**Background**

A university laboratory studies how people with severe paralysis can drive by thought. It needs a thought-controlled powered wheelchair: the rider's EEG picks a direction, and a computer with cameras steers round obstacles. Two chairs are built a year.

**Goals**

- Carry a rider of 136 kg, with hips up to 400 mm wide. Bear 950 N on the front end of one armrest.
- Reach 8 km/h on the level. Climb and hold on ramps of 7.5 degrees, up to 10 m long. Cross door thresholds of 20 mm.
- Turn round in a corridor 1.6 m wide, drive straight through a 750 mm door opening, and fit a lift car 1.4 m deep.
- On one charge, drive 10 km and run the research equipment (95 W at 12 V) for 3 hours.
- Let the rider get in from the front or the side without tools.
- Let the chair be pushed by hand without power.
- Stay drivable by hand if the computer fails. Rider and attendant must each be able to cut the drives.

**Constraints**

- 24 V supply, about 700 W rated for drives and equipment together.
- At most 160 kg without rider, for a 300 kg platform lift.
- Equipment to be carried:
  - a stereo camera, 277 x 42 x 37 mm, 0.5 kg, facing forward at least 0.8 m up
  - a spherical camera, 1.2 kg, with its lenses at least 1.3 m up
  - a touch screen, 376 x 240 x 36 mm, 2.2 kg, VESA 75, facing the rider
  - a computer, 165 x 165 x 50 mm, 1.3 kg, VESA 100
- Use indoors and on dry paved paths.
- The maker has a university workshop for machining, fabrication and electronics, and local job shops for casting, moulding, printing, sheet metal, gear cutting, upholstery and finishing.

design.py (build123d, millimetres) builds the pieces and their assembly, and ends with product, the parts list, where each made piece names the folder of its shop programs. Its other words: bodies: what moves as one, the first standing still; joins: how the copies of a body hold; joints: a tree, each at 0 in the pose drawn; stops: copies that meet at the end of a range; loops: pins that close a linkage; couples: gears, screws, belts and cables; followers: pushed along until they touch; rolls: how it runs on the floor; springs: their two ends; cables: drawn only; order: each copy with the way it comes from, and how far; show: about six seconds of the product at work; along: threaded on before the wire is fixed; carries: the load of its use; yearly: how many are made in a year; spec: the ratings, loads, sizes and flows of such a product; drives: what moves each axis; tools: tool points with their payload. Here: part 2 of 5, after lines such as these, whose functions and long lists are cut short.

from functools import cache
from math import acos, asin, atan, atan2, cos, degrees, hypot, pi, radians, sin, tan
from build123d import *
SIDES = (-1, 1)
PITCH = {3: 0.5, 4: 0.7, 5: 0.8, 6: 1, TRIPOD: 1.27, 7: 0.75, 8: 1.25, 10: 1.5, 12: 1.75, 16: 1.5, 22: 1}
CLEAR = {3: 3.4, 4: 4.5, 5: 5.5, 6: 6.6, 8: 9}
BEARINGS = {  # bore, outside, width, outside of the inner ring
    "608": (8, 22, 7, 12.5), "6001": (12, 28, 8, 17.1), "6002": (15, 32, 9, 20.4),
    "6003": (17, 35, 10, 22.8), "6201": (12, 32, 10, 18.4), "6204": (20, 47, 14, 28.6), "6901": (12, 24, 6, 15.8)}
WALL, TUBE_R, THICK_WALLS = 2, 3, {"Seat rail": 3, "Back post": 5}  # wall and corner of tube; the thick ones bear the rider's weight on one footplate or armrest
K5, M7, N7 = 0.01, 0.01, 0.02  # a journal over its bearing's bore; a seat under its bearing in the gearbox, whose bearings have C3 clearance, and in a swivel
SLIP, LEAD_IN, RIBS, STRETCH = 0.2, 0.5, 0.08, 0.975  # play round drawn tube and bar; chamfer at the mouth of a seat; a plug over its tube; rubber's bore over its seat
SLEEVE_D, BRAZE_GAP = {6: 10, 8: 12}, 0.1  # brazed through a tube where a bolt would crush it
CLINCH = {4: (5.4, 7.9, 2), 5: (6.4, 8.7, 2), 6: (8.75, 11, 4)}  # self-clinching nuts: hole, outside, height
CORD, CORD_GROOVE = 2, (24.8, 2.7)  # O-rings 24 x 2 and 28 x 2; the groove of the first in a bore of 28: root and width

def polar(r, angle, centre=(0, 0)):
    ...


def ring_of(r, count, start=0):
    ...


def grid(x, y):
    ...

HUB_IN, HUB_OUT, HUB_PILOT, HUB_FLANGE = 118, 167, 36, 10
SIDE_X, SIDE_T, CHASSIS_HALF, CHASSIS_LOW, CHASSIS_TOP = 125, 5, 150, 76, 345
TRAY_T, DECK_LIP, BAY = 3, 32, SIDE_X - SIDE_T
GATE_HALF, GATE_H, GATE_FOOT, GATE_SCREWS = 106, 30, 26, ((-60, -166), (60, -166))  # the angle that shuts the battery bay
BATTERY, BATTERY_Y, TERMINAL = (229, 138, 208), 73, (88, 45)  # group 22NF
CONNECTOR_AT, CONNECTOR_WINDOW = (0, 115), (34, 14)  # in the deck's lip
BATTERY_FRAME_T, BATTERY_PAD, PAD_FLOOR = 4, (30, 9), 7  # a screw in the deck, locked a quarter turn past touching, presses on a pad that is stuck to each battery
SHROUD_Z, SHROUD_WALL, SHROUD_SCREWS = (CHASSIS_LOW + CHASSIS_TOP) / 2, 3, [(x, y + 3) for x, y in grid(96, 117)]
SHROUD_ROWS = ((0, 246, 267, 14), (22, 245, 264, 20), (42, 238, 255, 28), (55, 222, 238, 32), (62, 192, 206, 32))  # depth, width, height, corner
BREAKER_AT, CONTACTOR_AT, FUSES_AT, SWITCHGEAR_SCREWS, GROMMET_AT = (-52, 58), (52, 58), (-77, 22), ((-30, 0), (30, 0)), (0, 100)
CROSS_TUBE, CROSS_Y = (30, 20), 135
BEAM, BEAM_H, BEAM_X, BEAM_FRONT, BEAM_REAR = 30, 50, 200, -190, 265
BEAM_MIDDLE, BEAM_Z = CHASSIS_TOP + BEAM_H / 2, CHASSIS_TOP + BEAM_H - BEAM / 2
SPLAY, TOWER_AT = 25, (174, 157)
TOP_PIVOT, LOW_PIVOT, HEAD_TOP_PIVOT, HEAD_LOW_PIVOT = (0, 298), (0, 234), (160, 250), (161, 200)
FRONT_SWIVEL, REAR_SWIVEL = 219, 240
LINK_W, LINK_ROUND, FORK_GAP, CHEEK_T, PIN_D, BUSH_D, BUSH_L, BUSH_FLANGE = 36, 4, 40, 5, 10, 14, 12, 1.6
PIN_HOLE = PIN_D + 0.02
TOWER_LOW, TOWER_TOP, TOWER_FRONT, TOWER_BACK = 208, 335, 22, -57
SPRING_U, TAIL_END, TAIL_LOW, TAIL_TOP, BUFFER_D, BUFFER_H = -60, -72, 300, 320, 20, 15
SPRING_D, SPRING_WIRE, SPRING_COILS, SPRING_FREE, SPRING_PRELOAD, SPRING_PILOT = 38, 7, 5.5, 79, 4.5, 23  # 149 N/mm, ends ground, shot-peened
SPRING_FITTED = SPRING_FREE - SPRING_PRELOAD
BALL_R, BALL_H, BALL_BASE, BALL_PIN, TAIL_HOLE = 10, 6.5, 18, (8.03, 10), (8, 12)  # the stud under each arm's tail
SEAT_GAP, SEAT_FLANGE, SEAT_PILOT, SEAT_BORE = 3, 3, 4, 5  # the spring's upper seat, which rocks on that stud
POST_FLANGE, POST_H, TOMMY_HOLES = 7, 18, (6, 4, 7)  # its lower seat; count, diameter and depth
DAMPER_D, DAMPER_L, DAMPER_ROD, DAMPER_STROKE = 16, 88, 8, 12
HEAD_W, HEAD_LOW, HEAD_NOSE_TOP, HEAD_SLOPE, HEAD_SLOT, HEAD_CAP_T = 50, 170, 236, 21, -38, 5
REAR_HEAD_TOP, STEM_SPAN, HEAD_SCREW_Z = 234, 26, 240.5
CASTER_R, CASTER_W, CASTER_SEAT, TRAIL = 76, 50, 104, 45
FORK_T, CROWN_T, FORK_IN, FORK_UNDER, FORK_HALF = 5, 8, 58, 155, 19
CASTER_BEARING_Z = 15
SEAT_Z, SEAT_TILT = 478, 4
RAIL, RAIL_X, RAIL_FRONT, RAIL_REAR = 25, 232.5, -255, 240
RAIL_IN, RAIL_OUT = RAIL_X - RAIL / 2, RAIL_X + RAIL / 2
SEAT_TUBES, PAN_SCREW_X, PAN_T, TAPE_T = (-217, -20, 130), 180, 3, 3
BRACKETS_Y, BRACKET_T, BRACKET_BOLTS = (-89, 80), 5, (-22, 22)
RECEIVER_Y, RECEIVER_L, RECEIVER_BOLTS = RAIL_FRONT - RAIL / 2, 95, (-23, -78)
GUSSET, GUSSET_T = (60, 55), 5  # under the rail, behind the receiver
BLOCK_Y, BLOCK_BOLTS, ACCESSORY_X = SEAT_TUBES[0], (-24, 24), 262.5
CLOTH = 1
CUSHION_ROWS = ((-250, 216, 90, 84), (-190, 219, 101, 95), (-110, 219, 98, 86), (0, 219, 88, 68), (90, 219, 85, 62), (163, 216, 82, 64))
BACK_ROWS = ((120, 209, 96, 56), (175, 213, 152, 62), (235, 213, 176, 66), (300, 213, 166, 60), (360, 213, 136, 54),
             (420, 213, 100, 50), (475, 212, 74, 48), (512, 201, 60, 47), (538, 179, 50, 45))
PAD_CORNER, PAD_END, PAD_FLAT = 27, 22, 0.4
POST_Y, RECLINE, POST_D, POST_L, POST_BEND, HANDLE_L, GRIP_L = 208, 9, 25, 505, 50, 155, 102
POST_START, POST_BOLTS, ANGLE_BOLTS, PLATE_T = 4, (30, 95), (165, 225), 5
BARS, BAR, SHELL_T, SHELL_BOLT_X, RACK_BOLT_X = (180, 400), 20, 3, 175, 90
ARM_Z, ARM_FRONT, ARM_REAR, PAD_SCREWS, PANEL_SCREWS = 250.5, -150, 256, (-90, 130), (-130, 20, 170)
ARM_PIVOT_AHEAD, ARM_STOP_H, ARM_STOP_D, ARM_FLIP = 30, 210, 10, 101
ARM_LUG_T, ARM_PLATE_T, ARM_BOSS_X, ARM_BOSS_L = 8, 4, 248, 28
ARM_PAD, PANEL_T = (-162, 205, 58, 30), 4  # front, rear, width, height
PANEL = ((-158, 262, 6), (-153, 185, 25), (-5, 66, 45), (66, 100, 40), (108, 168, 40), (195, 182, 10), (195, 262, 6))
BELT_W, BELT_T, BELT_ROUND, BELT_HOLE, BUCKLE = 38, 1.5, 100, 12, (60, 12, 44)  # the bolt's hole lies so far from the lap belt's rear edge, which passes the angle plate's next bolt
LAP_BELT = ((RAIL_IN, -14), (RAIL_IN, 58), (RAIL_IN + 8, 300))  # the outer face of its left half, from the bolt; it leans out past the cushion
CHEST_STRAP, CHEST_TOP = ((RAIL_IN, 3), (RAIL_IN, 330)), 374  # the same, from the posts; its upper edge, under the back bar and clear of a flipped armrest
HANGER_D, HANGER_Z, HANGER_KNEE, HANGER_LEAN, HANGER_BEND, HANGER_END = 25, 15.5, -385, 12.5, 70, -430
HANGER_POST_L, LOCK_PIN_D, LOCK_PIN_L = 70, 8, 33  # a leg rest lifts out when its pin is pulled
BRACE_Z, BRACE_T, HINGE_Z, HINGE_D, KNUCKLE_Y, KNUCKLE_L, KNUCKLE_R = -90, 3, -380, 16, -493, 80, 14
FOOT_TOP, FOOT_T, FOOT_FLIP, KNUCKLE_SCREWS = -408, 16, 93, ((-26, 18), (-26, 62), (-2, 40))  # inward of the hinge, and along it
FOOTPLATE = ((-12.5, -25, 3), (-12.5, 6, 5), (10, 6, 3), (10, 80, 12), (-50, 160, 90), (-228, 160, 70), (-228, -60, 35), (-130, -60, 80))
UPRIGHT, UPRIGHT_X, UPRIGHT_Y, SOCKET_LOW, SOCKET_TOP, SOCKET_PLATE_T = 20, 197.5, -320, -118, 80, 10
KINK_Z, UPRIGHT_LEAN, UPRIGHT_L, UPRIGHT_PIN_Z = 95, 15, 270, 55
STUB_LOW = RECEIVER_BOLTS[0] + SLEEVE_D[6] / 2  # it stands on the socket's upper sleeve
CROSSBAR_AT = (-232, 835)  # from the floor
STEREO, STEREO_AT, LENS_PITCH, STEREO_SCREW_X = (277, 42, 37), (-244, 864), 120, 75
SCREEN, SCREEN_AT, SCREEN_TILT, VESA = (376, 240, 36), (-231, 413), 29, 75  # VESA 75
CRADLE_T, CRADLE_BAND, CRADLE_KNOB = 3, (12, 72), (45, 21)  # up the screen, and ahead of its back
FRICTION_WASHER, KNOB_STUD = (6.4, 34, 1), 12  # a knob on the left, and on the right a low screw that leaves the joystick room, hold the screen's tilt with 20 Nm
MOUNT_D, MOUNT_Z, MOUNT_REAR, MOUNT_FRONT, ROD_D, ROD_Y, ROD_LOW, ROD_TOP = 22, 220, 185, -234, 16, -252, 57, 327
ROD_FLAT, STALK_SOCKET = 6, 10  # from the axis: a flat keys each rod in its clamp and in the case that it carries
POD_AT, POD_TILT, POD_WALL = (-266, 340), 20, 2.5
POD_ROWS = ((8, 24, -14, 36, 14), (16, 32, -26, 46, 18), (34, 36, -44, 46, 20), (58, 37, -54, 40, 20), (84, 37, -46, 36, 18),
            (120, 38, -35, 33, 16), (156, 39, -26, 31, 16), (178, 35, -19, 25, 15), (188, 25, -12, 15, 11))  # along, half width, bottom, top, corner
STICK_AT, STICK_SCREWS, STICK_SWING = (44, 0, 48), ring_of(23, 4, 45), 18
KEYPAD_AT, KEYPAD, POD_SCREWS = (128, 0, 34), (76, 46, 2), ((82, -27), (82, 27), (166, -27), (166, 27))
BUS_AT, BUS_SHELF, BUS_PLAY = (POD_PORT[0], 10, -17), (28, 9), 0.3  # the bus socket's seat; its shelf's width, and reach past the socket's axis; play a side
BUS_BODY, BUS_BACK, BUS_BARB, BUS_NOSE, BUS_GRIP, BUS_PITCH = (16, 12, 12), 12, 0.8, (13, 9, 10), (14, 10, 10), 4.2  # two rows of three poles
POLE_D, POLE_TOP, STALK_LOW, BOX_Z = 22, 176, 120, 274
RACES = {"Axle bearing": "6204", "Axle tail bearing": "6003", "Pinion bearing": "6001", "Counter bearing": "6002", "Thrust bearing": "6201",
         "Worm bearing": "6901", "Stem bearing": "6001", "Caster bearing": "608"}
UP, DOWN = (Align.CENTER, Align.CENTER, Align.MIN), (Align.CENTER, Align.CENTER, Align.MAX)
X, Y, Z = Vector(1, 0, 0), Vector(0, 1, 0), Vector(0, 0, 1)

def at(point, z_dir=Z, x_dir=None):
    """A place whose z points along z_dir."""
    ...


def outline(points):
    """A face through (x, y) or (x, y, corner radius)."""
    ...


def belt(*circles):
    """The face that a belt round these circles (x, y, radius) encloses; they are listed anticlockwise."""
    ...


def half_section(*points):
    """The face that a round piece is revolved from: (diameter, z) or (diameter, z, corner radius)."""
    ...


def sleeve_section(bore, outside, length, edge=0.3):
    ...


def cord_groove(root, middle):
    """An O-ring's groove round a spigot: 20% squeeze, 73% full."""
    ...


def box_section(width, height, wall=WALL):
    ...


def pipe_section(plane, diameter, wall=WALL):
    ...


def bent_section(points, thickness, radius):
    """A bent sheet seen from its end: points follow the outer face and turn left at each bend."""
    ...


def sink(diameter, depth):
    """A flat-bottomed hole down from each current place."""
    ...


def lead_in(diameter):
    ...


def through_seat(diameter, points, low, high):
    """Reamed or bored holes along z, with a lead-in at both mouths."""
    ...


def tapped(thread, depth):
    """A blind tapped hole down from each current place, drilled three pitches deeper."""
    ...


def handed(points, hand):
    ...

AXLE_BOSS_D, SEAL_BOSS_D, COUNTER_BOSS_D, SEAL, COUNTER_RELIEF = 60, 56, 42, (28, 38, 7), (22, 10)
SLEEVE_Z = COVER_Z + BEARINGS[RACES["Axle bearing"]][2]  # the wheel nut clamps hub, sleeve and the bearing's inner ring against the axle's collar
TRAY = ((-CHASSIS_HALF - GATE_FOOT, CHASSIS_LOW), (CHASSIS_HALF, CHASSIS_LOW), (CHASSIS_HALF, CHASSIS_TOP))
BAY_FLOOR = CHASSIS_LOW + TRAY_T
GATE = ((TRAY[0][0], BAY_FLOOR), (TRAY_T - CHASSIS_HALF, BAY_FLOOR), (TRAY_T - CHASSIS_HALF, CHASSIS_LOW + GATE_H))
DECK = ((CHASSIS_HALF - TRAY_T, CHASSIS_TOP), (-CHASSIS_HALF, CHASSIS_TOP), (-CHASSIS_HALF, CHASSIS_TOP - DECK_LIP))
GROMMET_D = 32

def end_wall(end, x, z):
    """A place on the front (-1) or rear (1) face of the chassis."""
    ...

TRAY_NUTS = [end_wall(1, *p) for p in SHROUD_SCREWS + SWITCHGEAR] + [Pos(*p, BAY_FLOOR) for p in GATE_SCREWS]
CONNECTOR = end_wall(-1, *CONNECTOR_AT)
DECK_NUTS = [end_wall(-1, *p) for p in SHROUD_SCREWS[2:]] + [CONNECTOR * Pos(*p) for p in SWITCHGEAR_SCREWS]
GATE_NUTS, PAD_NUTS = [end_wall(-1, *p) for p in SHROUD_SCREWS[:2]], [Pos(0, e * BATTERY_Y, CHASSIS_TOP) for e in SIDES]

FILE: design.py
def make_battery_tray():
    """Floor and rear wall of the battery bay, with a tongue in front for the gate."""
    with BuildPart() as tray:
        extrude(Plane.YZ * bent_section(TRAY, TRAY_T, TRAY_T), BAY, both=True)
        with Locations([(s * BAY, -CHASSIS_HALF - GATE_FOOT, CHASSIS_LOW) for s in SIDES]):
            Box(2 * (BAY - GATE_HALF), 2 * GATE_FOOT, TRAY_T, align=UP, mode=Mode.SUBTRACT)
        with Locations(TRAY_NUTS):
            sink(CLINCH[5][0], TRAY_T)
        with Locations(end_wall(1, *GROMMET_AT)):
            sink(GROMMET_D, TRAY_T)
    return tray.part


def make_deck():
    with BuildPart() as deck:
        extrude(Plane.YZ * bent_section(DECK, TRAY_T, TRAY_T), BAY, both=True)
        for thread, places in ((5, DECK_NUTS), (6, PAD_NUTS)):
            with Locations(places):
                sink(CLINCH[thread][0], TRAY_T)
        with BuildSketch(Plane(CONNECTOR)):
            RectangleRounded(*CONNECTOR_WINDOW, 3)
        extrude(amount=-TRAY_T, mode=Mode.SUBTRACT)
    return deck.part


def make_battery_gate():
    """Keeps the battery frame in the bay, and carries the front shroud's lower screws."""
    with BuildPart() as gate:
        extrude(Plane.YZ * bent_section(GATE, TRAY_T, TRAY_T), GATE_HALF, both=True)
        with Locations(GATE_NUTS):
            sink(CLINCH[5][0], TRAY_T)
        with Locations([(*p, BAY_FLOOR + TRAY_T) for p in GATE_SCREWS]):
            sink(CLEAR[5], TRAY_T)
    return gate.part


BATTERY_CASE = (BATTERY[0] - 3, BATTERY[1] - 3)


def make_battery_frame():
    """Spaces the batteries on the floor of the bay, between rear wall and gate, and slides out with them."""
    with BuildPart() as frame:
        with BuildSketch():
            with Locations((0, -TRAY_T / 2)):
                RectangleRounded(2 * BAY - 1, 2 * CHASSIS_HALF - 3 * TRAY_T, 6)
            with GridLocations(0, 2 * BATTERY_Y, 1, 2):
                RectangleRounded(BATTERY_CASE[0] + 2, BATTERY_CASE[1] + 2, 6, mode=Mode.SUBTRACT)
        extrude(amount=BATTERY_FRAME_T)
    return frame.part


def shroud_body(inset):
    return Solid.make_loft([(Pos(0, 0, z - inset * z / SHROUD_ROWS[-1][0]) * outline([(*p, r - inset) for p in grid(w / 2 - inset, h / 2 - inset)])).outer_wire() for z, w, h, r in SHROUD_ROWS])


NOTCH, GROMMET_SLOT, GROMMET_LIP = (44, 24), 5, 1.5
NOTCHES = [*(at((s * (SHROUD_ROWS[0][1] / 2 - 2), -25, 0), X * s, Y * s) for s in SIDES), at((40, SHROUD_ROWS[0][2] / 2 - 2, 0), Y, -X)]  # in the middle of the wall


def make_shroud(rear):
    depth = SHROUD_ROWS[-1][0]
    with BuildPart() as shroud:
        add(shroud_body(0))
        with BuildPart(mode=Mode.SUBTRACT):
            add(shroud_body(SHROUD_WALL))
            with Locations(SHROUD_SCREWS):
                Cylinder(8.5, depth, align=UP, mode=Mode.SUBTRACT)
        with Locations([(*p, depth) for p in SHROUD_SCREWS]):
            CounterBoreHole(CLEAR[5] / 2, 6, depth - 5)
        with BuildSketch(Plane.XY.offset(depth)):
            with Locations((0, -45)), GridLocations(0, 16, 1, 5):
                SlotOverall(120, 5)
        extrude(amount=-2 * SHROUD_WALL, mode=Mode.SUBTRACT)
        if rear:  # cable notches and the breaker's button
            with Locations(NOTCHES):
                Box(NOTCH[0], 2 * NOTCH[1], 12, mode=Mode.SUBTRACT)
            with Locations((-BREAKER_AT[0], BREAKER_AT[1], depth)):
                sink(22, 2 * SHROUD_WALL)
        else:  # a notch for the gate's foot
            with Locations((0, CHASSIS_LOW - SHROUD_Z)):
                Box(2 * GATE_HALF + 2, 4 * TRAY_T + 2, GATE_FOOT + 1, align=UP, mode=Mode.SUBTRACT)
    return shroud.part


def square_tube(size, length, holes, wall):
    """A sawn tube along z from 0; holes are (z, way, diameter), through both walls, or with a depth."""
    width, height = size if isinstance(size, tuple) else (size, size)
    with BuildPart() as tube:
        extrude(box_section(width, height, wall), length)
        for z, way, diameter, *depth in holes:
            with Locations(at(way * (width / 2 if way.X else height / 2) + Z * z, way)):
                sink(diameter, depth[0] if depth else max(width, height))
    return tube.part


def seat_point(y, z):
    """Where a point of the seat's frame lies, seen from the side."""
    return polar(hypot(y, z), degrees(atan2(z, y)) - SEAT_TILT, (0, SEAT_Z))


BRACKET_TOPS = [seat_point(y, -RAIL / 2) for y in BRACKETS_Y]
TAPPING_PILOT, PLASTIC_PILOT = 2.8, 2.3
TUBES = {  # section, length, holes
    "Cross tube": (CROSS_TUBE, 2 * BEAM_X - BEAM, [(BEAM_X - BEAM / 2, Y, 4, 5)]),
    "Side beam": ((BEAM, BEAM_H), BEAM_REAR - BEAM_FRONT, [(y + step - BEAM_FRONT, X, SLEEVE_D[8]) for y, _ in BRACKET_TOPS for step in BRACKET_BOLTS]),
    "End beam": (BEAM, 2 * BEAM_X - BEAM, [(BEAM_X - BEAM / 2, -Y, 4, 5)]),
    "Seat rail": (RAIL, RAIL_REAR - RAIL_FRONT, [(y - RAIL_FRONT, X, SLEEVE_D[8]) for y in BRACKETS_Y + ANGLE_BOLTS] + [(BLOCK_Y + y - RAIL_FRONT, X, SLEEVE_D[6]) for y in BLOCK_BOLTS]),
    "Seat tube": (RAIL, 2 * RAIL_IN, [(RAIL_IN + s * PAN_SCREW_X, Y, TAPPING_PILOT, 5) for s in SIDES]),
    "Receiver": (RAIL, RECEIVER_L, [(RECEIVER_L + z, X, d) for z, d in zip(RECEIVER_BOLTS, (LOCK_PIN_D + SLIP, SLEEVE_D[6]))]),
    "Back bar": (BAR, 2 * RAIL_OUT, [(RAIL_OUT + s * x, Y, SLEEVE_D[6]) for s in SIDES for x in (RACK_BOLT_X, SHELL_BOLT_X)]),
    "Arm tube": (RAIL, ARM_REAR - ARM_FRONT, [(y - ARM_FRONT, Y, SLEEVE_D[6]) for y in PAD_SCREWS] + [(y - ARM_FRONT, X, TAPPING_PILOT, 5) for y in PANEL_SCREWS]),
    "Socket": (RAIL, SOCKET_TOP - SOCKET_LOW, [(z - SOCKET_LOW, X, SLEEVE_D[6]) for z in RECEIVER_BOLTS] + [(UPRIGHT_PIN_Z - SOCKET_LOW, -Y, CLEAR[6], 6)]),
    "Crossbar": (UPRIGHT, 2 * UPRIGHT_X - UPRIGHT, [(UPRIGHT_X - UPRIGHT / 2 + s * STEREO_SCREW_X, Y, SLEEVE_D[6]) for s in SIDES])}


def make_tube(name):
    return square_tube(*TUBES[name], THICK_WALLS.get(name, WALL))


def make_gusset():
    with BuildPart() as gusset:
        extrude(outline([(0, 0), (0, -GUSSET[1]), (6, -GUSSET[1], 2), (GUSSET[0], -6, 2), (GUSSET[0], 0)]), GUSSET_T)
    return gusset.part


def make_seat_bracket(which):
    top = BRACKET_TOPS[which][1] - BEAM_MIDDLE
    with BuildPart() as bracket:
        with BuildSketch():
            add(belt((BRACKET_BOLTS[0], 0, 14), (BRACKET_BOLTS[1], 0, 14), (0, top, 12)))
            with Locations(*((y, 0) for y in BRACKET_BOLTS), (0, top)):
                Circle(CLEAR[8] / 2, mode=Mode.SUBTRACT)
        extrude(amount=BRACKET_T)
    return bracket.part


# ---------------------------------------------------------------- suspension; links lie in x = u, y = height, z across

def make_cheek():
    with BuildPart() as cheek:
        with BuildSketch():
            add(outline([(TOWER_BACK, TOWER_LOW), (TOWER_FRONT, TOWER_LOW), (TOWER_FRONT, TOP_PIVOT[1] + 8, 20), (TOWER_FRONT - 18, TOWER_TOP), (TOWER_BACK, TOWER_TOP)]))
        extrude(amount=CHEEK_T)
        through_seat(PIN_HOLE, (TOP_PIVOT, LOW_PIVOT), 0, CHEEK_T)
    return cheek.part


def tower_point(u, out):
    """A point of the rear left tower, seen from above."""
    return polar(out, -SPLAY, polar(u, 90 - SPLAY, TOWER_AT))


def make_shelf(hole):
    """Ties a pair of cheeks to the chassis side; the upper one carries the buffer, and the lower one is tapped for the damper."""
    edge = FORK_GAP / 2 + CHEEK_T + 5
    with BuildPart() as shelf:
        with BuildSketch():
            add(outline([(SIDE_X, CHASSIS_HALF - 2), (SIDE_X, 82), (*tower_point(SPRING_U - 14, edge), 10), (*tower_point(5, edge), 4), (*tower_point(5, -edge), 4)]))
            with Locations(tower_point(SPRING_U, 0)):
                Circle(hole / 2, mode=Mode.SUBTRACT)
        extrude(amount=CHEEK_T)
    return shelf.part


TAIL = ((-22, TAIL_LOW, 12), (TAIL_END, TAIL_LOW, 5), (TAIL_END, TAIL_TOP, 5), (-36, TAIL_TOP, 30))
UPPER_LINK = (*TAIL, (8, 326, 70), (75, 299, 200), (HEAD_TOP_PIVOT[0] + 18, 259, 14), (HEAD_TOP_PIVOT[0] + 10, 231, 14), (60, 258, 120), (-14, 278, 14))
REAR_ARM = (*TAIL, (8, 326, 70), (150, 280, 150), (REAR_SWIVEL - 30, REAR_HEAD_TOP, 30), (REAR_SWIVEL + LINK_W / 2, REAR_HEAD_TOP), (REAR_SWIVEL + LINK_W / 2, HEAD_LOW),
            (REAR_SWIVEL - 26, HEAD_LOW, 8), (140, 236, 150), (-14, 278, 14))


def lower_link_outline():
    return belt((*LOW_PIVOT, 17), (*HEAD_LOW_PIVOT, 16))


def link(face, pivots, tail):
    with BuildPart() as bar:
        extrude(face, LINK_W / 2, both=True)
        fillet(bar.edges().filter_by(Axis.Z, reverse=True), LINK_ROUND)
        through_seat(BUSH_D, pivots, -LINK_W / 2, LINK_W / 2)
        if tail:
            with Locations(at((SPRING_U, TAIL_LOW, 0), -Y)):
                sink(*TAIL_HOLE)
    return bar.part


def make_upper_link():
    return link(outline(UPPER_LINK), (TOP_PIVOT, HEAD_TOP_PIVOT), True)


def make_lower_link():
    return link(lower_link_outline(), (LOW_PIVOT, HEAD_LOW_PIVOT), False)


STEM_BEARING = BEARINGS[RACES["Stem bearing"]]
STEM_SHOULDERS = (HEAD_LOW + STEM_BEARING[2], HEAD_LOW + STEM_BEARING[2] + STEM_SPAN)
STEM_SEAT, STEM_PASSAGE = STEM_BEARING[1] - N7, 23


def swivel_room(u):
    """Both bearing seats of a swivel, with the shoulder between them."""
    low, high = STEM_SHOULDERS
    seats = half_section((0, HEAD_LOW), (STEM_SEAT + 2 * LEAD_IN, HEAD_LOW), (STEM_SEAT, HEAD_LOW + LEAD_IN), (STEM_SEAT, low),
                         (STEM_PASSAGE, low), (STEM_PASSAGE, high), (STEM_SEAT, high), (STEM_SEAT, 300), (0, 300))
    return at((u, 0, 0), Y, X) * Solid.revolve(seats, 360, Axis.Z)


def nose_plan(u, width):
    """An arm seen from above, round at its swivel, on a plane through the floor."""
    return Plane.XZ * outline([(-100, -width / 2), (u + width / 2, -width / 2, width / 2), (u + width / 2, width / 2, width / 2), (-100, width / 2)])


def make_rear_arm():
    with BuildPart() as arm:
        extrude(outline(REAR_ARM), LINK_W / 2, both=True)
        extrude(nose_plan(REAR_SWIVEL, LINK_W), TOWER_TOP, dir=Y, mode=Mode.INTERSECT)
        add(swivel_room(REAR_SWIVEL), mode=Mode.SUBTRACT)
        with Locations(at((REAR_SWIVEL, REAR_HEAD_TOP, 0), Y)):
            lead_in(STEM_SEAT)
        through_seat(BUSH_D, [TOP_PIVOT], -LINK_W / 2, LINK_W / 2)
        with Locations(at((SPRING_U, TAIL_LOW, 0), -Y)):
            sink(*TAIL_HOLE)
    return arm.part


def head_top(u):
    return HEAD_NOSE_TOP + (FRONT_SWIVEL + HEAD_W / 2 - u) * tan(radians(HEAD_SLOPE))


HEAD_NOSE, HEAD_REAR = FRONT_SWIVEL + HEAD_W / 2, FRONT_SWIVEL - 76
HEAD = ((HEAD_NOSE, HEAD_LOW), (HEAD_NOSE, HEAD_NOSE_TOP), (HEAD_REAR, head_top(HEAD_REAR)), (HEAD_REAR - 13, 186, 8), (FRONT_SWIVEL - 24, HEAD_LOW, 30))
HEAD_MOUTH, HEAD_LEAD_LOW, HEAD_LEAD_ANGLE = 29.2, 236.5, 20  # the cap's O-ring passes the screw holes free, and a cone then squeezes it (ISO 3601-2)
HEAD_LEAD_TOP = HEAD_LEAD_LOW + (HEAD_MOUTH - STEM_SEAT) / 2 / tan(radians(HEAD_LEAD_ANGLE))


def make_caster_head():
    mouth = half_section((0, HEAD_LEAD_LOW), (STEM_SEAT, HEAD_LEAD_LOW), (HEAD_MOUTH, HEAD_LEAD_TOP), (HEAD_MOUTH, TOWER_TOP), (0, TOWER_TOP))
    with BuildPart() as head:
        extrude(outline(HEAD), HEAD_W / 2, both=True)
        extrude(nose_plan(FRONT_SWIVEL, HEAD_W), TOWER_TOP, dir=Y, mode=Mode.INTERSECT)
        with Locations((FRONT_SWIVEL + HEAD_SLOT, HEAD_LOW)):
            Box(100, 120, FORK_GAP, align=(Align.MAX, Align.MIN, Align.CENTER), mode=Mode.SUBTRACT)
        add(swivel_room(FRONT_SWIVEL), mode=Mode.SUBTRACT)
        revolve(at((FRONT_SWIVEL, 0, 0), Y, X) * mouth, Axis((FRONT_SWIVEL, 0, 0), Y), mode=Mode.SUBTRACT)
        through_seat(PIN_HOLE, [HEAD_TOP_PIVOT, HEAD_LOW_PIVOT], -HEAD_W / 2, HEAD_W / 2)
        with Locations((FRONT_SWIVEL, HEAD_SCREW_Z)):
            Hole(4 / 2)
    return head.part


HEAD_CAP_SPIGOT, HEAD_CORD = (27.6, 231), 235  # diameter and lower end; the O-ring's middle


def make_head_cap():
    """Covers the head's sloping top; the tips of two screws hold its spigot in the swivel's bore, and an O-ring keeps water out."""
    rise = HEAD_CAP_T / cos(radians(HEAD_SLOPE))
    with BuildPart() as cap:
        extrude(outline([(u, head_top(u) + lift) for u, lift in ((HEAD_NOSE + 5, 0), (HEAD_NOSE + 5, rise), (HEAD_REAR, rise), (HEAD_REAR, 0))]), HEAD_W, both=True)
        extrude(nose_plan(FRONT_SWIVEL, HEAD_W), TOWER_TOP, dir=Y, mode=Mode.INTERSECT)
        top = cap.faces().filter_by(GeomType.PLANE).sort_by(SortBy.AREA)[-2:].sort_by(Axis.Y)[-1]
        fillet([e for e in top.edges() if e.center().X > HEAD_REAR + 1], 3.5)
        with BuildPart() as spigot:
            with BuildSketch(Plane((FRONT_SWIVEL, HEAD_CAP_SPIGOT[1], 0), z_dir=Y)):
                Circle(HEAD_CAP_SPIGOT[0] / 2)
            extrude(amount=30)
            add(at((FRONT_SWIVEL, 0, 0), Y, X) * Solid.revolve(cord_groove(CORD_GROOVE[0], HEAD_CORD), 360, Axis.Z), mode=Mode.SUBTRACT)
            split(bisect_by=Plane((HEAD_NOSE, HEAD_NOSE_TOP + 1, 0), z_dir=(*polar(1, 90 - HEAD_SLOPE), 0)), keep=Keep.BOTTOM)
        with Locations([at((FRONT_SWIVEL, HEAD_SCREW_Z, s * HEAD_CAP_SPIGOT[0] / 2), Z * s) for s in SIDES]):
            sink(CLEAR[4], 6)
    return cap.part


PIN_GRIP = FORK_GAP + 2 * CHEEK_T
PIVOT_PIN = ((PIN_D - 1.03, -PIN_GRIP - 4), (PIN_D - 0.03, -PIN_GRIP - 3.5), (PIN_D - 0.03, 0), (16, 0), (16, 1.5), (14, 2.5))
CLIP_GROOVE = (8, -PIN_GRIP - 1.85, -PIN_GRIP - 0.8)  # DIN 6799


def make_pivot_pin():
    with BuildPart() as pin:
        revolve(half_section((0, PIVOT_PIN[0][1]), *PIVOT_PIN, (0, PIVOT_PIN[-1][1])), Axis.Z)
        revolve(half_section(CLIP_GROOVE[:2], (12, CLIP_GROOVE[1]), (12, CLIP_GROOVE[2]), CLIP_GROOVE[::2]), Axis.Z, mode=Mode.SUBTRACT)
    return pin.part


BUSH = ((BUSH_D - 0.8, -BUSH_L), (BUSH_D + 0.04, 0.8 - BUSH_L), (BUSH_D + 0.04, 0), (20, 0), (20, BUSH_FLANGE))
BUSH_BORE = PIN_D + 0.05


def make_bush():
    with BuildPart() as bush:
        revolve(half_section((BUSH_BORE, -BUSH_L), *BUSH, (BUSH_BORE, BUSH_FLANGE)), Axis.Z)
    return bush.part


SPRING_POST = ((SPRING_D, 0), (SPRING_D, POST_FLANGE), (SPRING_PILOT, POST_FLANGE), (SPRING_PILOT, POST_H - 1), (SPRING_PILOT - 1, POST_H))
TOMMY_PLACES = [at((*p, POST_FLANGE / 2), (*p, 0)) for p in ring_of(SPRING_D / 2, TOMMY_HOLES[0])]
SPRING_TOP, BALL_Z = TAIL_LOW - SEAT_GAP - SEAT_FLANGE, TAIL_LOW - BALL_H + BALL_R
SPRING_FOOT, SEAT_TIP = SPRING_TOP - SPRING_FITTED, SPRING_TOP - SEAT_PILOT


def make_spring_post():
    """The spring's lower seat: a tommy bar winds it up the damper's thread, and so sets the preload for the rider."""
    with BuildPart() as post:
        revolve(half_section((DAMPER_D, 0), *SPRING_POST, (DAMPER_D, POST_H)), Axis.Z)
        with Locations(TOMMY_PLACES):
            sink(*TOMMY_HOLES[1:])
    return post.part


BALL_ARC = asin(BALL_BASE / 2 / BALL_R)  # from the tip to the rim
BALL_STUD = ((0, -BALL_H), (2 * BALL_R * tan(BALL_ARC / 2), -BALL_H, BALL_R), (BALL_BASE, BALL_R * (1 - cos(BALL_ARC)) - BALL_H), (BALL_BASE, 0),
             (BALL_PIN[0], 0), (BALL_PIN[0], BALL_PIN[1] - 1), (BALL_PIN[0] - 1, BALL_PIN[1]))


def make_ball_stud():
    """Pressed into the arm's tail."""
    with BuildPart() as stud:
        revolve(half_section(*BALL_STUD, (0, BALL_PIN[1])), Axis.Z)
    return stud.part


SPRING_SEAT = ((SPRING_PILOT - 2 * LEAD_IN, -SEAT_PILOT), (SPRING_PILOT, LEAD_IN - SEAT_PILOT), (SPRING_PILOT, 0), (SPRING_D, 0), (SPRING_D, SEAT_FLANGE))


def make_spring_seat():
    """Its cup bears on the ball stud, so that it stays square on spring and damper while the arm swings; its bore holds grease."""
    with BuildPart() as seat:
        revolve(half_section((SEAT_BORE, -SEAT_PILOT), *SPRING_SEAT, (SEAT_BORE, SEAT_FLANGE)), Axis.Z)
        with Locations((0, 0, BALL_Z - SPRING_TOP)):
            Sphere(BALL_R, mode=Mode.SUBTRACT)
    return seat.part


def damper_top(lift):
    """The height at which the damper's nose meets the seat, and ends the lift."""
    return SEAT_TIP + SPRING_U * sin(radians(lift)) - (BALL_Z - TOP_PIVOT[1]) * (1 - cos(radians(lift)))


def make_damper():
    with BuildPart() as damper:
        revolve(half_section((0, -DAMPER_L), (DAMPER_D - 2, -DAMPER_L), (DAMPER_D, 1 - DAMPER_L), (DAMPER_D, -1), (DAMPER_D - 2, 0), (DAMPER_ROD + 0.1, 0),
                             (DAMPER_ROD + 0.1, -14), (12, -14), (12, -19 - DAMPER_STROKE), (0, -19 - DAMPER_STROKE)), Axis.Z)
        extrude(Plane.XY.offset(-DAMPER_L) * hexagon(6), 6, dir=Z, mode=Mode.SUBTRACT)
    return damper.part


def make_damper_rod():
    with BuildPart() as rod:
        Cylinder(DAMPER_ROD / 2, DAMPER_STROKE + 14, align=DOWN)
        with Locations((0, 0, -DAMPER_STROKE - 14)):
            Cylinder(5.95, 5, align=DOWN)
    return rod.part


def make_spring():
    with BuildPart() as spring:
        Cylinder(SPRING_D / 2, SPRING_FITTED, align=UP)
        Hole(SPRING_D / 2 - SPRING_WIRE)
    return spring.part


def make_buffer():
    with BuildPart() as buffer:
        revolve(half_section((0, -12), (6, -12), (6, 0), (BUFFER_D, 0), (BUFFER_D, BUFFER_H, 2), (0, BUFFER_H)), Axis.Z)
    return buffer.part


# ---------------------------------------------------------------- casters; the swivel is z, the wheel trails toward +y

FORK_OUT, FORK_TOP, FORK_HOLES = FORK_IN / 2 + FORK_T, FORK_UNDER + CROWN_T, (12.2, 8.3)

FORK_LEG = ((-FORK_HALF, FORK_TOP - 2, 3), (-FORK_HALF, 134, 20), (TRAIL - 2, CASTER_R - 25, 15), (TRAIL + 23, CASTER_R - 2, 15), (FORK_HALF, 138, 20), (FORK_HALF, FORK_TOP - 2, 3))


def make_fork_crown():
    """The legs are welded to it: a brake can't close so deep a U."""
    with BuildPart() as crown:
        with BuildSketch():
            Rectangle(FORK_IN, 2 * FORK_HALF)
            Circle(FORK_HOLES[0] / 2, mode=Mode.SUBTRACT)
        extrude(amount=CROWN_T)
    return crown.part


def make_fork_leg():
    with BuildPart() as leg:
        with BuildSketch():
            add(outline(FORK_LEG))
            with Locations((TRAIL, CASTER_R)):
                Circle(FORK_HOLES[1] / 2, mode=Mode.SUBTRACT)
        extrude(amount=FORK_T)
    return leg.part


STEM_TOP = STEM_SHOULDERS[1] + STEM_BEARING[2]
STEM = ((20, FORK_UNDER - 5), (22, FORK_UNDER - 4), (22, FORK_UNDER), (11.98, FORK_UNDER), (11.98, STEM_TOP + 15.5), (9, STEM_TOP + 17))
STEM_FLATS = 19


def make_stem():
    with BuildPart() as stem:
        revolve(half_section((0, STEM[0][1]), *STEM, (0, STEM[-1][1])), Axis.Z)
        Box(40, STEM_FLATS, 2 * TOWER_TOP, mode=Mode.INTERSECT)
    return stem.part


CASTER_BEARING = BEARINGS[RACES["Caster bearing"]]
CASTER_HUB = ((CASTER_SEAT - 2, 0), (CASTER_SEAT, 1), (CASTER_SEAT, 19), (118, 19), (118, 22), (70, 27, 120), (30, 27))
CASTER_HUB_BORE = ((CASTER_BEARING[1] + 1, 27), (CASTER_BEARING[1] - 0.06, 26.5), (CASTER_BEARING[1] - 0.06, CASTER_BEARING_Z), (17, CASTER_BEARING_Z), (17, 0))


def make_caster_hub():
    """One of two like halves, which clamp the tyre between their flanges."""
    with BuildPart() as hub:
        revolve(half_section(*CASTER_HUB, *CASTER_HUB_BORE), Axis.Z)
    return hub.part


def make_caster_tyre():
    half = [(STRETCH * CASTER_SEAT, 19), (119, 19), (121, CASTER_W / 2, 2), (2 * CASTER_R, CASTER_W / 2, 12)]
    with BuildPart() as tyre:
        revolve(half_section(*half, *((p[0], -p[1], *p[2:]) for p in half[::-1])), Axis.Z)
    return tyre.part


SPACERS = {  # bore, outside, length
    "Stem collar": (12.1, 17, HEAD_LOW - FORK_TOP), "Stem spacer": (12.1, 16, STEM_SPAN), "Hub spacer": (8.2, 12, 2 * CASTER_BEARING_Z),
    "Fork spacer": (8.2, 12, FORK_IN / 2 - CASTER_BEARING_Z - CASTER_BEARING[2]), "Mount spacer": (CLEAR[6], 14, ARM_Z - RAIL / 2 - MOUNT_Z - MOUNT_D / 2),
    "Axle sleeve": (20, SEAL[0], HUB_IN - SLEEVE_Z), "Arm boss": (HINGE_D, RAIL, ARM_BOSS_L), "Camera spacer": (CLEAR[6], 16, STEREO_AT[1] - CROSSBAR_AT[1] - UPRIGHT / 2),
    **{name: (thread + 0.6, SLEEVE_D[thread] - BRAZE_GAP, length) for name, thread, length in (
        ("Beam sleeve", 8, BEAM), ("Rail sleeve", 8, RAIL), ("Small sleeve", 6, RAIL), ("Bar sleeve", 6, BAR), ("Mount sleeve", 6, MOUNT_D))}}
TAPPED_SLEEVE, SLEEVE_TAP = (6 - PITCH[6], SLEEVE_D[6] - BRAZE_GAP, BAR), 16


def make_spacer(name):
    with BuildPart() as spacer:
        revolve(sleeve_section(*SPACERS[name]), Axis.Z)
    return spacer.part


def make_tapped_sleeve():
    with BuildPart() as sleeve:
        revolve(sleeve_section(*TAPPED_SLEEVE), Axis.Z)
        with Locations((0, 0, BAR)):
            sink(6, SLEEVE_TAP)
    return sleeve.part


# ---------------------------------------------------------------- seat

def between(rows, along):
    """The row at that place, on a smooth curve through the given rows that leaves both ends level."""
    k = min(max(sum(r[0] <= along for r in rows) - 1, 0), len(rows) - 2)
    slope = lambda i, j: (rows[i + 1][j] - rows[i - 1][j]) / (rows[i + 1][0] - rows[i - 1][0]) if 0 < i < len(rows) - 1 else 0
    step = rows[k + 1][0] - rows[k][0]
    t = min(max((along - rows[k][0]) / step, 0), 1)
    return [(1 + 2 * t) * (1 - t) ** 2 * rows[k][j] + t * (1 - t) ** 2 * step * slope(k, j) + t * t * (3 - 2 * t) * rows[k + 1][j] + t * t * (t - 1) * step * slope(k + 1, j) for j in (1, 2, 3)]


def pad_section(rows, along, y, out, skirt):
    """Across a pad: upright sides, round corners, bolsters and the hollow between them, all moved out by so much."""
    width, side, middle = between(rows, along)
    rates = [(b - a) / 2 for a, b in zip(between(rows, along - 1), between(rows, along + 1))]
    cloth = max(out, 0)
    wide, high = (out + cloth * (hypot(1, rate) - 1) for rate in rates[:2])
    crest, flat, radius = width - PAD_CORNER, PAD_FLAT * width, PAD_CORNER + out
    top = []
    for x in (crest * k / 12 for k in range(13)):
        f = max(x - flat, 0) / (crest - flat)
        share, lean = (1 - cos(pi * f)) / 2, (side - middle) * pi / 2 * sin(pi * f) / (crest - flat)
        lift = min(out, 0) + cloth * hypot(1, lean, rates[2] + (rates[1] - rates[2]) * share)
        top.append(Vector(x + (wide - out) * x / crest, y, middle + (side - middle) * share + lift))
    centre = Vector(top[-1].X, y, side + high - radius)
    right = [centre + Z * radius, centre + (X + Z) * (radius * 0.5 ** 0.5), centre + X * radius, Vector(centre.X + radius, y, -skirt)]
    left = [Vector(-p.X, y, p.Z) for p in right]
    across = [Vector(-p.X, y, p.Z) for p in top[:0:-1]] + top
    return Wire([Edge.make_spline(across, [X * (top[-1].X / 12)] * 2, parameters=list(range(len(across))), scale=False), Edge.make_three_point_arc(*right[:3]), Edge.make_line(*right[2:]),
                 Edge.make_line(right[3], left[3]), Edge.make_line(left[3], left[2]), Edge.make_three_point_arc(*left[2::-1])])


@cache
def pad_body(rows, cloth=0, skirt=0):
    """A pad along y with rounded ends; with cloth, the outside of its cover."""
    first, last, radius = rows[0][0], rows[-1][0], PAD_END + cloth
    steps = round((last - first) / 14)
    end = lambda at_, way, a: pad_section(rows, at_, at_ + way * radius * sin(radians(a)), cloth - radius * (1 - cos(radians(a))), skirt)
    middle = [pad_section(rows, y, y, cloth, skirt) for y in (first + (last - first) * k / steps for k in range(steps + 1))]
    return Solid.make_loft([*(end(first, -1, a) for a in (88, 66, 44, 22)), *middle, *(end(last, 1, a) for a in (22, 44, 66, 88))])


def pad_plan(rows):
    """The outline that a pad stands on."""
    first, last = rows[0][0], rows[-1][0]
    right = [Vector(between(rows, y)[0], y) for y in (first + (last - first) * k / 20 for k in range(21))]
    edges = []
    for way in SIDES:
        side = [Vector(way * p.X, p.Y) for p in right]
        edges.append(Edge.make_spline(side, [Y, Y]))
        for tip, on in ((side[0], -Y), (side[-1], Y)):
            centre = tip - X * way * PAD_END
            edges.append(Edge.make_three_point_arc(tip, centre + (X * way + on) * (PAD_END * 0.5 ** 0.5), centre + on * PAD_END))
            edges.append(Edge.make_line(centre + on * PAD_END, (0, tip.Y + on.Y * PAD_END)))
    face = Face(Wire(edges))
    return face if face.normal_at().Z > 0 else -face


def make_foam(rows):
    with BuildPart() as foam:
        add(pad_body(rows))
    return foam.part


def make_cloth(rows, skirt):
    """Drawn over the foam and round the edge of what lies under it; formed in one piece, not sewn from panels."""
    with BuildPart() as cover:
        add(pad_body(rows, CLOTH, skirt))
        add(pad_body(rows, 0, skirt + 2), mode=Mode.SUBTRACT)
    return cover.part


def make_cushion_base():
    with BuildPart() as panel:
        extrude(pad_plan(CUSHION_ROWS), CLOTH)
    return panel.part


SHELL_BOLTS = [(s * SHELL_BOLT_X, h) for h in BARS for s in SIDES]


def make_back_shell():
    with BuildPart() as shell:
        extrude(pad_plan(BACK_ROWS), SHELL_T)
        with Locations(SHELL_BOLTS):
            Hole(CLINCH[6][0] / 2, SHELL_T)
    return shell.part


PAN_SCREWS = [(s * PAN_SCREW_X, y) for y in SEAT_TUBES for s in SIDES]


def make_seat_pan():
    with BuildPart() as pan:
        with BuildSketch():
            add(outline([(-RAIL_IN + 6, -252, 20), (RAIL_IN - 6, -252, 20), (RAIL_IN - 6, 178, 20), (-RAIL_IN + 6, 178, 20)]))
            with Locations(PAN_SCREWS):
                Circle(2, mode=Mode.SUBTRACT)
        extrude(amount=PAN_T)
    return pan.part


def bent_tube(points, radius, diameter, wall=WALL):
    with BuildPart() as tube:
        with BuildLine() as path:
            FilletPolyline(*points, radius=radius)
        sweep(pipe_section(Plane(points[0], z_dir=Vector(points[1]) - Vector(points[0])), diameter, wall), path.line)
    return tube.part


POST_PATH = [(0, 0, POST_START), (0, 0, POST_L), (0, HANDLE_L, POST_L)]
POST_HOLES = [(h, SLEEVE_D[8]) for h in POST_BOLTS] + [(ARM_STOP_H, ARM_STOP_D + SLIP)]  # all on the neutral axis of the rider's load


def make_back_post():
    with BuildPart() as post:
        add(bent_tube(POST_PATH, POST_BEND, POST_D, THICK_WALLS["Back post"]))
        for height, diameter in POST_HOLES:
            with Locations(at((0, 0, height), X)):
                Hole(diameter / 2, POST_D)
    return post.part


def post_point(y, h):
    """Where a point by the back post lies in the seat's frame."""
    return polar(y, -RECLINE, polar(h, 90 - RECLINE, (POST_Y, 0)))


def make_angle_plate():
    feet, bolts = [(y, -RAIL / 2) for y in ANGLE_BOLTS], [post_point(0, h) for h in POST_BOLTS]
    with BuildPart() as plate:
        with BuildSketch():
            add(belt((*feet[0], 13), (*feet[1], 13), (*bolts[1], 14)))
            with Locations(feet + bolts):
                Circle(CLEAR[8] / 2, mode=Mode.SUBTRACT)
        extrude(amount=PLATE_T)
    return plate.part


ARM_PIVOT_H = (ARM_Z + RAIL - ARM_PIVOT_AHEAD * sin(radians(RECLINE))) / cos(radians(RECLINE))  # its boss lies on the arm's tube
ARM_PIVOT = post_point(-ARM_PIVOT_AHEAD, ARM_PIVOT_H)


def make_arm_plate():
    """Welded to the arm's tube; its heel bears on the stop, with 5.3 kN when 950 N press on the pad's nose."""
    low, high = ARM_Z - RAIL / 2, ARM_Z + RAIL / 2 - TUBE_R
    heel = [(*post_point(y - ARM_STOP_D / 2, ARM_STOP_H + h), r) for y, h, r in ((-18, -10, 6), (0, -10, 3), (0, 10, 5))]
    with BuildPart() as plate:
        extrude(outline([(198, high, 2), (198, low, 10), *heel, (ARM_REAR - 2, low, 3), (ARM_REAR - 2, high, 2)]), ARM_PLATE_T)
    return plate.part


def make_arm_lug():
    """Welded to the front of the back post; it carries the armrest's pivot."""
    root = ARM_PIVOT_AHEAD - POST_D / 2
    with BuildPart() as lug:
        with BuildSketch():
            add(outline([(root, -32), (root, 22), (-16, 14, 12), (-16, -14, 12)]))
            Circle(SPIGOT_D / 2, mode=Mode.SUBTRACT)
        extrude(amount=ARM_LUG_T)
    return lug.part


ARM_STOP_L = ACCESSORY_X - RAIL / 2 + 1 - RAIL_IN


def make_arm_stop():
    with BuildPart() as stop:
        Cylinder(ARM_STOP_D / 2, ARM_STOP_L, align=UP)
    return stop.part


def make_side_panel():
    with BuildPart() as panel:
        with BuildSketch():
            add(outline(PANEL))
            with Locations([(y, ARM_Z) for y in PANEL_SCREWS]):
                Circle(2, mode=Mode.SUBTRACT)
        extrude(amount=PANEL_T)
    return panel.part


def make_webbing(half):
    """A strap round the rider, with its buckle in front."""
    with BuildPart() as webbing:
        extrude(bent_section([*half, *handed(half, -1)[::-1]], BELT_T, BELT_ROUND), BELT_W)
        with Locations((0, half[-1][1], BELT_W / 2)):
            Box(*BUCKLE)
    return webbing.part


def make_lap_belt():
    with BuildPart() as lap:
        add(make_webbing(LAP_BELT))
        with Locations(at((0, 0, BELT_HOLE), X)):
            Hole(CLEAR[8] / 2)
    return lap.part


def make_chest_strap():
    """Its ends are looped round the back posts."""
    with BuildPart() as chest:
        add(make_webbing(CHEST_STRAP))
        with Locations([(s * RAIL_X, 0) for s in SIDES]):
            Cylinder(POST_D / 2 + BELT_T, BELT_W, align=UP)
            Hole(POST_D / 2)
    return chest.part


# ---------------------------------------------------------------- leg rests

def hanger_y(z):
    return HANGER_KNEE - (HANGER_Z - z) * tan(radians(HANGER_LEAN))


HANGER_PATH = [(0, RECEIVER_Y + 18, HANGER_Z), (0, HANGER_KNEE, HANGER_Z), (0, hanger_y(HANGER_END), HANGER_END)]
SPIGOT_D = 16


def make_hanger():
    with BuildPart() as hanger:
        add(bent_tube(HANGER_PATH, HANGER_BEND, HANGER_D))
        with Locations((0, RECEIVER_Y, HANGER_Z), at((0, hanger_y(HINGE_Z), HINGE_Z), Y)):
            Hole(SPIGOT_D / 2, HANGER_D)
    return hanger.part


COLLAR_H = HANGER_Z - HANGER_D / 2
HANGER_POST = ((18, -HANGER_POST_L), (20.6, 2 - HANGER_POST_L), (20.6, 0), (24, 0), (24, COLLAR_H), (SPIGOT_D - 0.1, COLLAR_H), (SPIGOT_D - 0.1, COLLAR_H + HANGER_D - 0.5), (SPIGOT_D - 1, COLLAR_H + HANGER_D))


def make_hanger_post():
    with BuildPart() as post:
        revolve(half_section((0, HANGER_POST[0][1]), *HANGER_POST, (0, HANGER_POST[-1][1])), Axis.Z)
        with Locations(at((0, 0, RECEIVER_BOLTS[0]), X)):
            Hole((LOCK_PIN_D + SLIP) / 2)
    return post.part


def make_brace():
    """Props the hanger against the receiver."""
    tube = hanger_y(BRACE_Z + BRACE_T)
    with BuildPart() as brace:
        with BuildSketch():
            add(outline([(-10, tube + 6), (10, tube + 6), (10, RECEIVER_Y - RAIL / 2, 2), (-10, RECEIVER_Y - RAIL / 2, 2)]))
            with Locations((0, tube)):
                Circle(HANGER_D / 2 / cos(radians(HANGER_LEAN)), mode=Mode.SUBTRACT)
        extrude(amount=BRACE_T)
    return brace.part


def hinge_pin_profile(spigot, collar, end):
    return ((SPIGOT_D - 1, -collar - spigot), (SPIGOT_D - 0.1, 0.5 - collar - spigot), (SPIGOT_D - 0.1, -collar), (22, -collar), (22, 0), (HINGE_D - 0.06, 0), (HINGE_D - 0.06, end - 0.7), (HINGE_D - 1.5, end))


WAVE_GAP, HINGE_TAP = 0.7, 17
HINGE_END, ARM_PIN_END = KNUCKLE_L + WAVE_GAP, ARM_BOSS_L + WAVE_GAP
HINGE_PIN, ARM_PIN = hinge_pin_profile(29, 5, HINGE_END), hinge_pin_profile(ARM_LUG_T + 2, ARM_BOSS_X - RAIL_X - ARM_LUG_T / 2, ARM_PIN_END)


def make_hinge_pin(profile):
    with BuildPart() as pin:
        revolve(half_section((0, profile[0][1]), *profile, (0, profile[-1][1])), Axis.Z)
        with Locations((0, 0, profile[-1][1])):
            tapped(8, HINGE_TAP)
    return pin.part


FOOT_DROP, KNUCKLE_FOOT, KNUCKLE_TAP = FOOT_TOP - HINGE_Z, 12, 13
KNUCKLE = ((KNUCKLE_R, FOOT_DROP, 4), (KNUCKLE_R, KNUCKLE_R, KNUCKLE_R), (-KNUCKLE_R, KNUCKLE_R, KNUCKLE_R), (-KNUCKLE_R, FOOT_DROP + KNUCKLE_FOOT, 11), (-34, FOOT_DROP + KNUCKLE_FOOT, 4), (-34, FOOT_DROP))


def make_knuckle():
    with BuildPart() as knuckle:
        extrude(outline(KNUCKLE), KNUCKLE_L)
        through_seat(HINGE_D, [(0, 0)], 0, KNUCKLE_L)
        with Locations([at((x, FOOT_DROP, z), -Y) for x, z in KNUCKLE_SCREWS[:2]]):
            sink(6, KNUCKLE_FOOT + 2 * PITCH[6])  # right through the foot and the start of its fillet
        with Locations(at((KNUCKLE_SCREWS[2][0], FOOT_DROP, KNUCKLE_SCREWS[2][1]), -Y)):
            tapped(6, KNUCKLE_TAP)
    return knuckle.part


FOOT_POCKETS = (((-46, -14), (-46, 100), (-100, 140), (-100, -36)), ((-108, -39), (-108, 146), (-158, 148), (-158, -50)), ((-166, -50), (-166, 146), (-218, 108), (-218, -36)))
FOOT_POCKET_DEPTH, FOOT_POCKET_R, FOOT_EDGE, FOOT_COUNTERBORE = 12, 11, 3, (11, 7)


def foot_outline(points, hand, corner=()):
    return outline([(hand * p[0], -p[1], *p[2:], *corner) for p in points])


def make_footplate(hand):
    """Its outer edge behind the hinge bears on the hanger and carries the rider's foot."""
    with BuildPart() as plate:
        extrude(foot_outline(FOOTPLATE, hand), -FOOT_T)
        fillet(plate.edges().group_by(Axis.Z)[-1], FOOT_EDGE)
        for pocket in FOOT_POCKETS:
            extrude(Plane.XY.offset(-FOOT_T) * foot_outline(pocket, hand, (FOOT_POCKET_R,)), FOOT_POCKET_DEPTH, mode=Mode.SUBTRACT)
        with Locations([at((hand * x, -y, -FOOT_T), -Z) for x, y in KNUCKLE_SCREWS]):
            CounterBoreHole(CLEAR[6] / 2, FOOT_COUNTERBORE[0] / 2, FOOT_COUNTERBORE[1])
    return plate.part


# ---------------------------------------------------------------- front frame

SOCKET_HOLES = [(RECEIVER_Y, RECEIVER_BOLTS[1]), *((UPRIGHT_Y, z) for z in RECEIVER_BOLTS)]
BLOCK_HOLES = [(BLOCK_Y + y, -RAIL / 2) for y in BLOCK_BOLTS]


def make_socket_plate():
    with BuildPart() as plate:
        with BuildSketch():
            low, rear = RECEIVER_BOLTS[1] - 12, BLOCK_HOLES[0][0] + 10
            add(outline([(UPRIGHT_Y - 12, low, 4), (RECEIVER_Y + 11, low, 11), (rear, -RAIL, 10), (rear, -2, 4), (UPRIGHT_Y - 12, -2, 4)]))
            for places, diameter in ((SOCKET_HOLES, 6), (BLOCK_HOLES[:1], CLEAR[6]), ([(RECEIVER_Y, RECEIVER_BOLTS[0])], LOCK_PIN_D + 4)):
                with Locations(places):
                    Circle(diameter / 2, mode=Mode.SUBTRACT)
        extrude(amount=SOCKET_PLATE_T)
    return plate.part


def make_upright_stub():
    with BuildPart() as stub:
        extrude(Plane.XY.offset(STUB_LOW) * box_section(UPRIGHT, UPRIGHT), KINK_Z - STUB_LOW + 5)
        split(bisect_by=Plane((0, 0, KINK_Z), z_dir=(0, *polar(1, 90 - UPRIGHT_LEAN / 2))), keep=Keep.BOTTOM)
        with Locations(at((0, 0, UPRIGHT_PIN_Z), Y)):
            Hole(SLEEVE_D[6] / 2)
    return stub.part


def make_upright():
    with BuildPart() as upright:
        extrude(Plane.XY.offset(-5) * box_section(UPRIGHT, UPRIGHT), UPRIGHT_L + 5)
        split(bisect_by=Plane((0, 0, 0), z_dir=(0, *polar(1, 90 + UPRIGHT_LEAN / 2))))
    return upright.part


SCREEN_KNOB = polar(CRADLE_KNOB[1], 180 + SCREEN_TILT, polar(CRADLE_KNOB[0], 90 + SCREEN_TILT, SCREEN_AT))
CHEEK_X = UPRIGHT_X + UPRIGHT / 2
CRADLE_HALF = CHEEK_X - FRICTION_WASHER[2]
CRADLE = ((-CRADLE_HALF, 40), (-CRADLE_HALF, 0), (CRADLE_HALF, 0), (CRADLE_HALF, 40))
VESA_HOLES = [(x, SCREEN[1] / 2 + y) for x, y in grid(VESA / 2, VESA / 2)]


def make_screen_cheek():
    with BuildPart() as cheek:
        with BuildSketch():
            add(belt((-259, 324, 7), (-252, 350, 7), (*SCREEN_KNOB, 17)))
            with Locations(SCREEN_KNOB):
                Circle(CLEAR[6] / 2, mode=Mode.SUBTRACT)
        extrude(amount=CRADLE_T)
    return cheek.part


def make_cradle():
    low, high = CRADLE_BAND
    tongue = [(VESA / 2 + 12, high, 10), (VESA / 2 + 12, VESA_HOLES[2][1] + 12, 10)]
    with BuildPart() as cradle:
        extrude(Plane.XZ * bent_section(CRADLE, CRADLE_T, CRADLE_T), SCREEN[1], dir=Y)
        extrude(outline([(-CRADLE_HALF, low), (CRADLE_HALF, low), (CRADLE_HALF, high), *tongue, *handed(tongue, -1)[::-1], (-CRADLE_HALF, high)]), 40, mode=Mode.INTERSECT)
        fillet(cradle.edges().filter_by(Axis.X).group_by(Axis.Z)[-1], 10)
        with Locations(VESA_HOLES):
            Hole(CLEAR[4] / 2, CRADLE_T)
        with Locations(at((0, *CRADLE_KNOB), X)):
            Hole(CLINCH[6][0] / 2)
    return cradle.part


# ---------------------------------------------------------------- hand control and accessory mounts

def make_mount_tube():
    with BuildPart() as tube:
        extrude(pipe_section(Plane.XY, MOUNT_D), MOUNT_REAR - MOUNT_FRONT)
        with Locations([at((0, 0, y - MOUNT_FRONT), Y) for y in PAD_SCREWS]):
            Hole(SLEEVE_D[6] / 2)
    return tube.part


ROD_CLAMP, ROD_CLAMP_H, ROD_CLAMP_SET = ((-16, -16, 16), (16, -16, 16), (16, 46, 3), (-16, 46, 3)), 32, 32


def make_rod_clamp():
    """Sits on the mount tube's end and lets the hand control's rod be set for height."""
    with BuildPart() as clamp:
        extrude(outline(ROD_CLAMP), ROD_CLAMP_H / 2, both=True)
        through_seat(ROD_D + SLIP, [(0, 0)], -ROD_CLAMP_H / 2, ROD_CLAMP_H / 2)
        with Locations(at((0, ROD_CLAMP[2][1], 0), Y)):
            sink(MOUNT_D + SLIP, ROD_CLAMP[2][1] - MOUNT_FRONT + ROD_Y)
        with Locations([at((-16, y, 0), -X) for y in (0, ROD_CLAMP_SET)]):
            sink(6, 16)
    return clamp.part


RODS, ROD_TAP = {"Control rod": ROD_TOP - ROD_LOW, "Stalk": BOX_Z + STALK_SOCKET - STALK_LOW}, 18


def rod_section(play=0):
    """Round, with its flat on +x."""
    with BuildSketch() as section:
        Circle(ROD_D / 2 + play)
        with Locations((ROD_FLAT + play / 2, 0)):
            Rectangle(ROD_D, ROD_D, align=(Align.MIN, Align.CENTER), mode=Mode.SUBTRACT)
    return section.sketch


def make_rod(name):
    with BuildPart() as rod:
        extrude(rod_section(), RODS[name])
        with Locations((0, 0, RODS[name])):
            tapped(6, ROD_TAP)
    return rod.part


RAIL_BLOCK = ((0, -33, 2), (22, -33, 10), (37, -12, 10), (37, 12, 10), (22, 33, 10), (0, 33, 2))
BLOCK_BORE, BLOCK_TAP = ACCESSORY_X - RAIL_OUT, 17


def make_rail_block():
    with BuildPart() as block:
        extrude(outline(RAIL_BLOCK), RAIL / 2, both=True)
        through_seat(POLE_D + SLIP, [(BLOCK_BORE, 0)], -RAIL / 2, RAIL / 2)
        with Locations([at((0, y, 0), -X) for y in BLOCK_BOLTS]):
            tapped(6, BLOCK_TAP)
        with Locations(at((RAIL_BLOCK[2][0], 0, 0), X)):
            sink(6, 15)
    return block.part


def make_pole():
    with BuildPart() as pole:
        extrude(pipe_section(Plane.XY, POLE_D), POLE_TOP + RAIL)
    return pole.part


COLLAR = ((35, -16), (36, -15.5), (36, 13), (34, 14))
COLLAR_SCREWS = ((-8, POLE_D), (7, 2 * ROD_FLAT))  # height, and what the screw bears on


def make_pole_collar():
    with BuildPart() as collar:
        revolve(half_section(*COLLAR, (ROD_D + SLIP, COLLAR[-1][1]), (ROD_D + SLIP, 0), (POLE_D + SLIP, 0), (POLE_D + SLIP, COLLAR[0][1])), Axis.Z)
        with Locations(at((0, 0, COLLAR[0][1]), -Z)):
            lead_in(POLE_D + SLIP)
        with Locations([at((18, 0, z), X) for z, _ in COLLAR_SCREWS]):
            sink(6, 18)
    return collar.part


@cache
def pod_body(inset):
    ends = {0: inset, len(POD_ROWS) - 1: -inset}
    rows = [(x + ends.get(k, 0), w - inset, low + inset * 1.2, high - inset, r - inset) for k, (x, w, low, high, r) in enumerate(POD_ROWS)]
    return Solid.make_loft([(Plane.YZ.offset(x) * outline([(-w, low, r), (w, low, r), (w, high, r), (-w, high, r)])).outer_wire() for x, w, low, high, r in rows])


ROD_END = Location((0, 0, 0), (0, POD_TILT, 0)) * at((POD_AT[0] - ROD_Y, 0, ROD_TOP - POD_AT[1]))


def make_pod_top():
    with BuildPart() as shell:
        add(pod_body(0))
        with BuildPart(mode=Mode.SUBTRACT):
            add(pod_body(POD_WALL))
            with Locations(*POD_SCREWS):
                Cylinder(4, 50, align=UP, mode=Mode.SUBTRACT)
        split(bisect_by=Plane.XY)
        with Locations(STICK_AT):
            Cylinder(28, 16, align=DOWN)
            sink(37, 20)
            with Locations(STICK_SCREWS):
                sink(PLASTIC_PILOT, 10)
        with Locations(KEYPAD_AT):
            with BuildSketch(Plane(KEYPAD_AT)):
                RectangleRounded(KEYPAD[0] + 4, KEYPAD[1] + 4, 8)
            extrude(amount=-8)
            Box(KEYPAD[0] + 4, KEYPAD[1] + 4, 10, align=UP, mode=Mode.SUBTRACT)
            Box(8, 24, 20, mode=Mode.SUBTRACT)
        with Locations([at((*p, 0), -Z) for p in POD_SCREWS]):
            sink(PLASTIC_PILOT, 13)
    return shell.part


def bus_shelf():
    """It stands on two ribs beside the cable port; the bus socket snaps into its window from above."""
    toward_wall = (Align.CENTER, Align.MIN, Align.MAX)
    with BuildPart() as shelf:
        with Locations((0, -BUS_SHELF[1], 0)):
            Box(BUS_SHELF[0], 60, 60, align=toward_wall)
            with Locations((0, 0, -POD_WALL)):
                Box(BUS_SHELF[0] - 2 * POD_WALL, 60, 60, align=toward_wall, mode=Mode.SUBTRACT)
        Box(BUS_BODY[0] + 2 * BUS_PLAY, BUS_BODY[1] + 2 * BUS_PLAY, POD_WALL, align=DOWN, mode=Mode.SUBTRACT)
        chamfer(shelf.faces().sort_by(Axis.Z)[-1].inner_wires()[0].edges(), 2 * LEAD_IN)
    return shelf.part
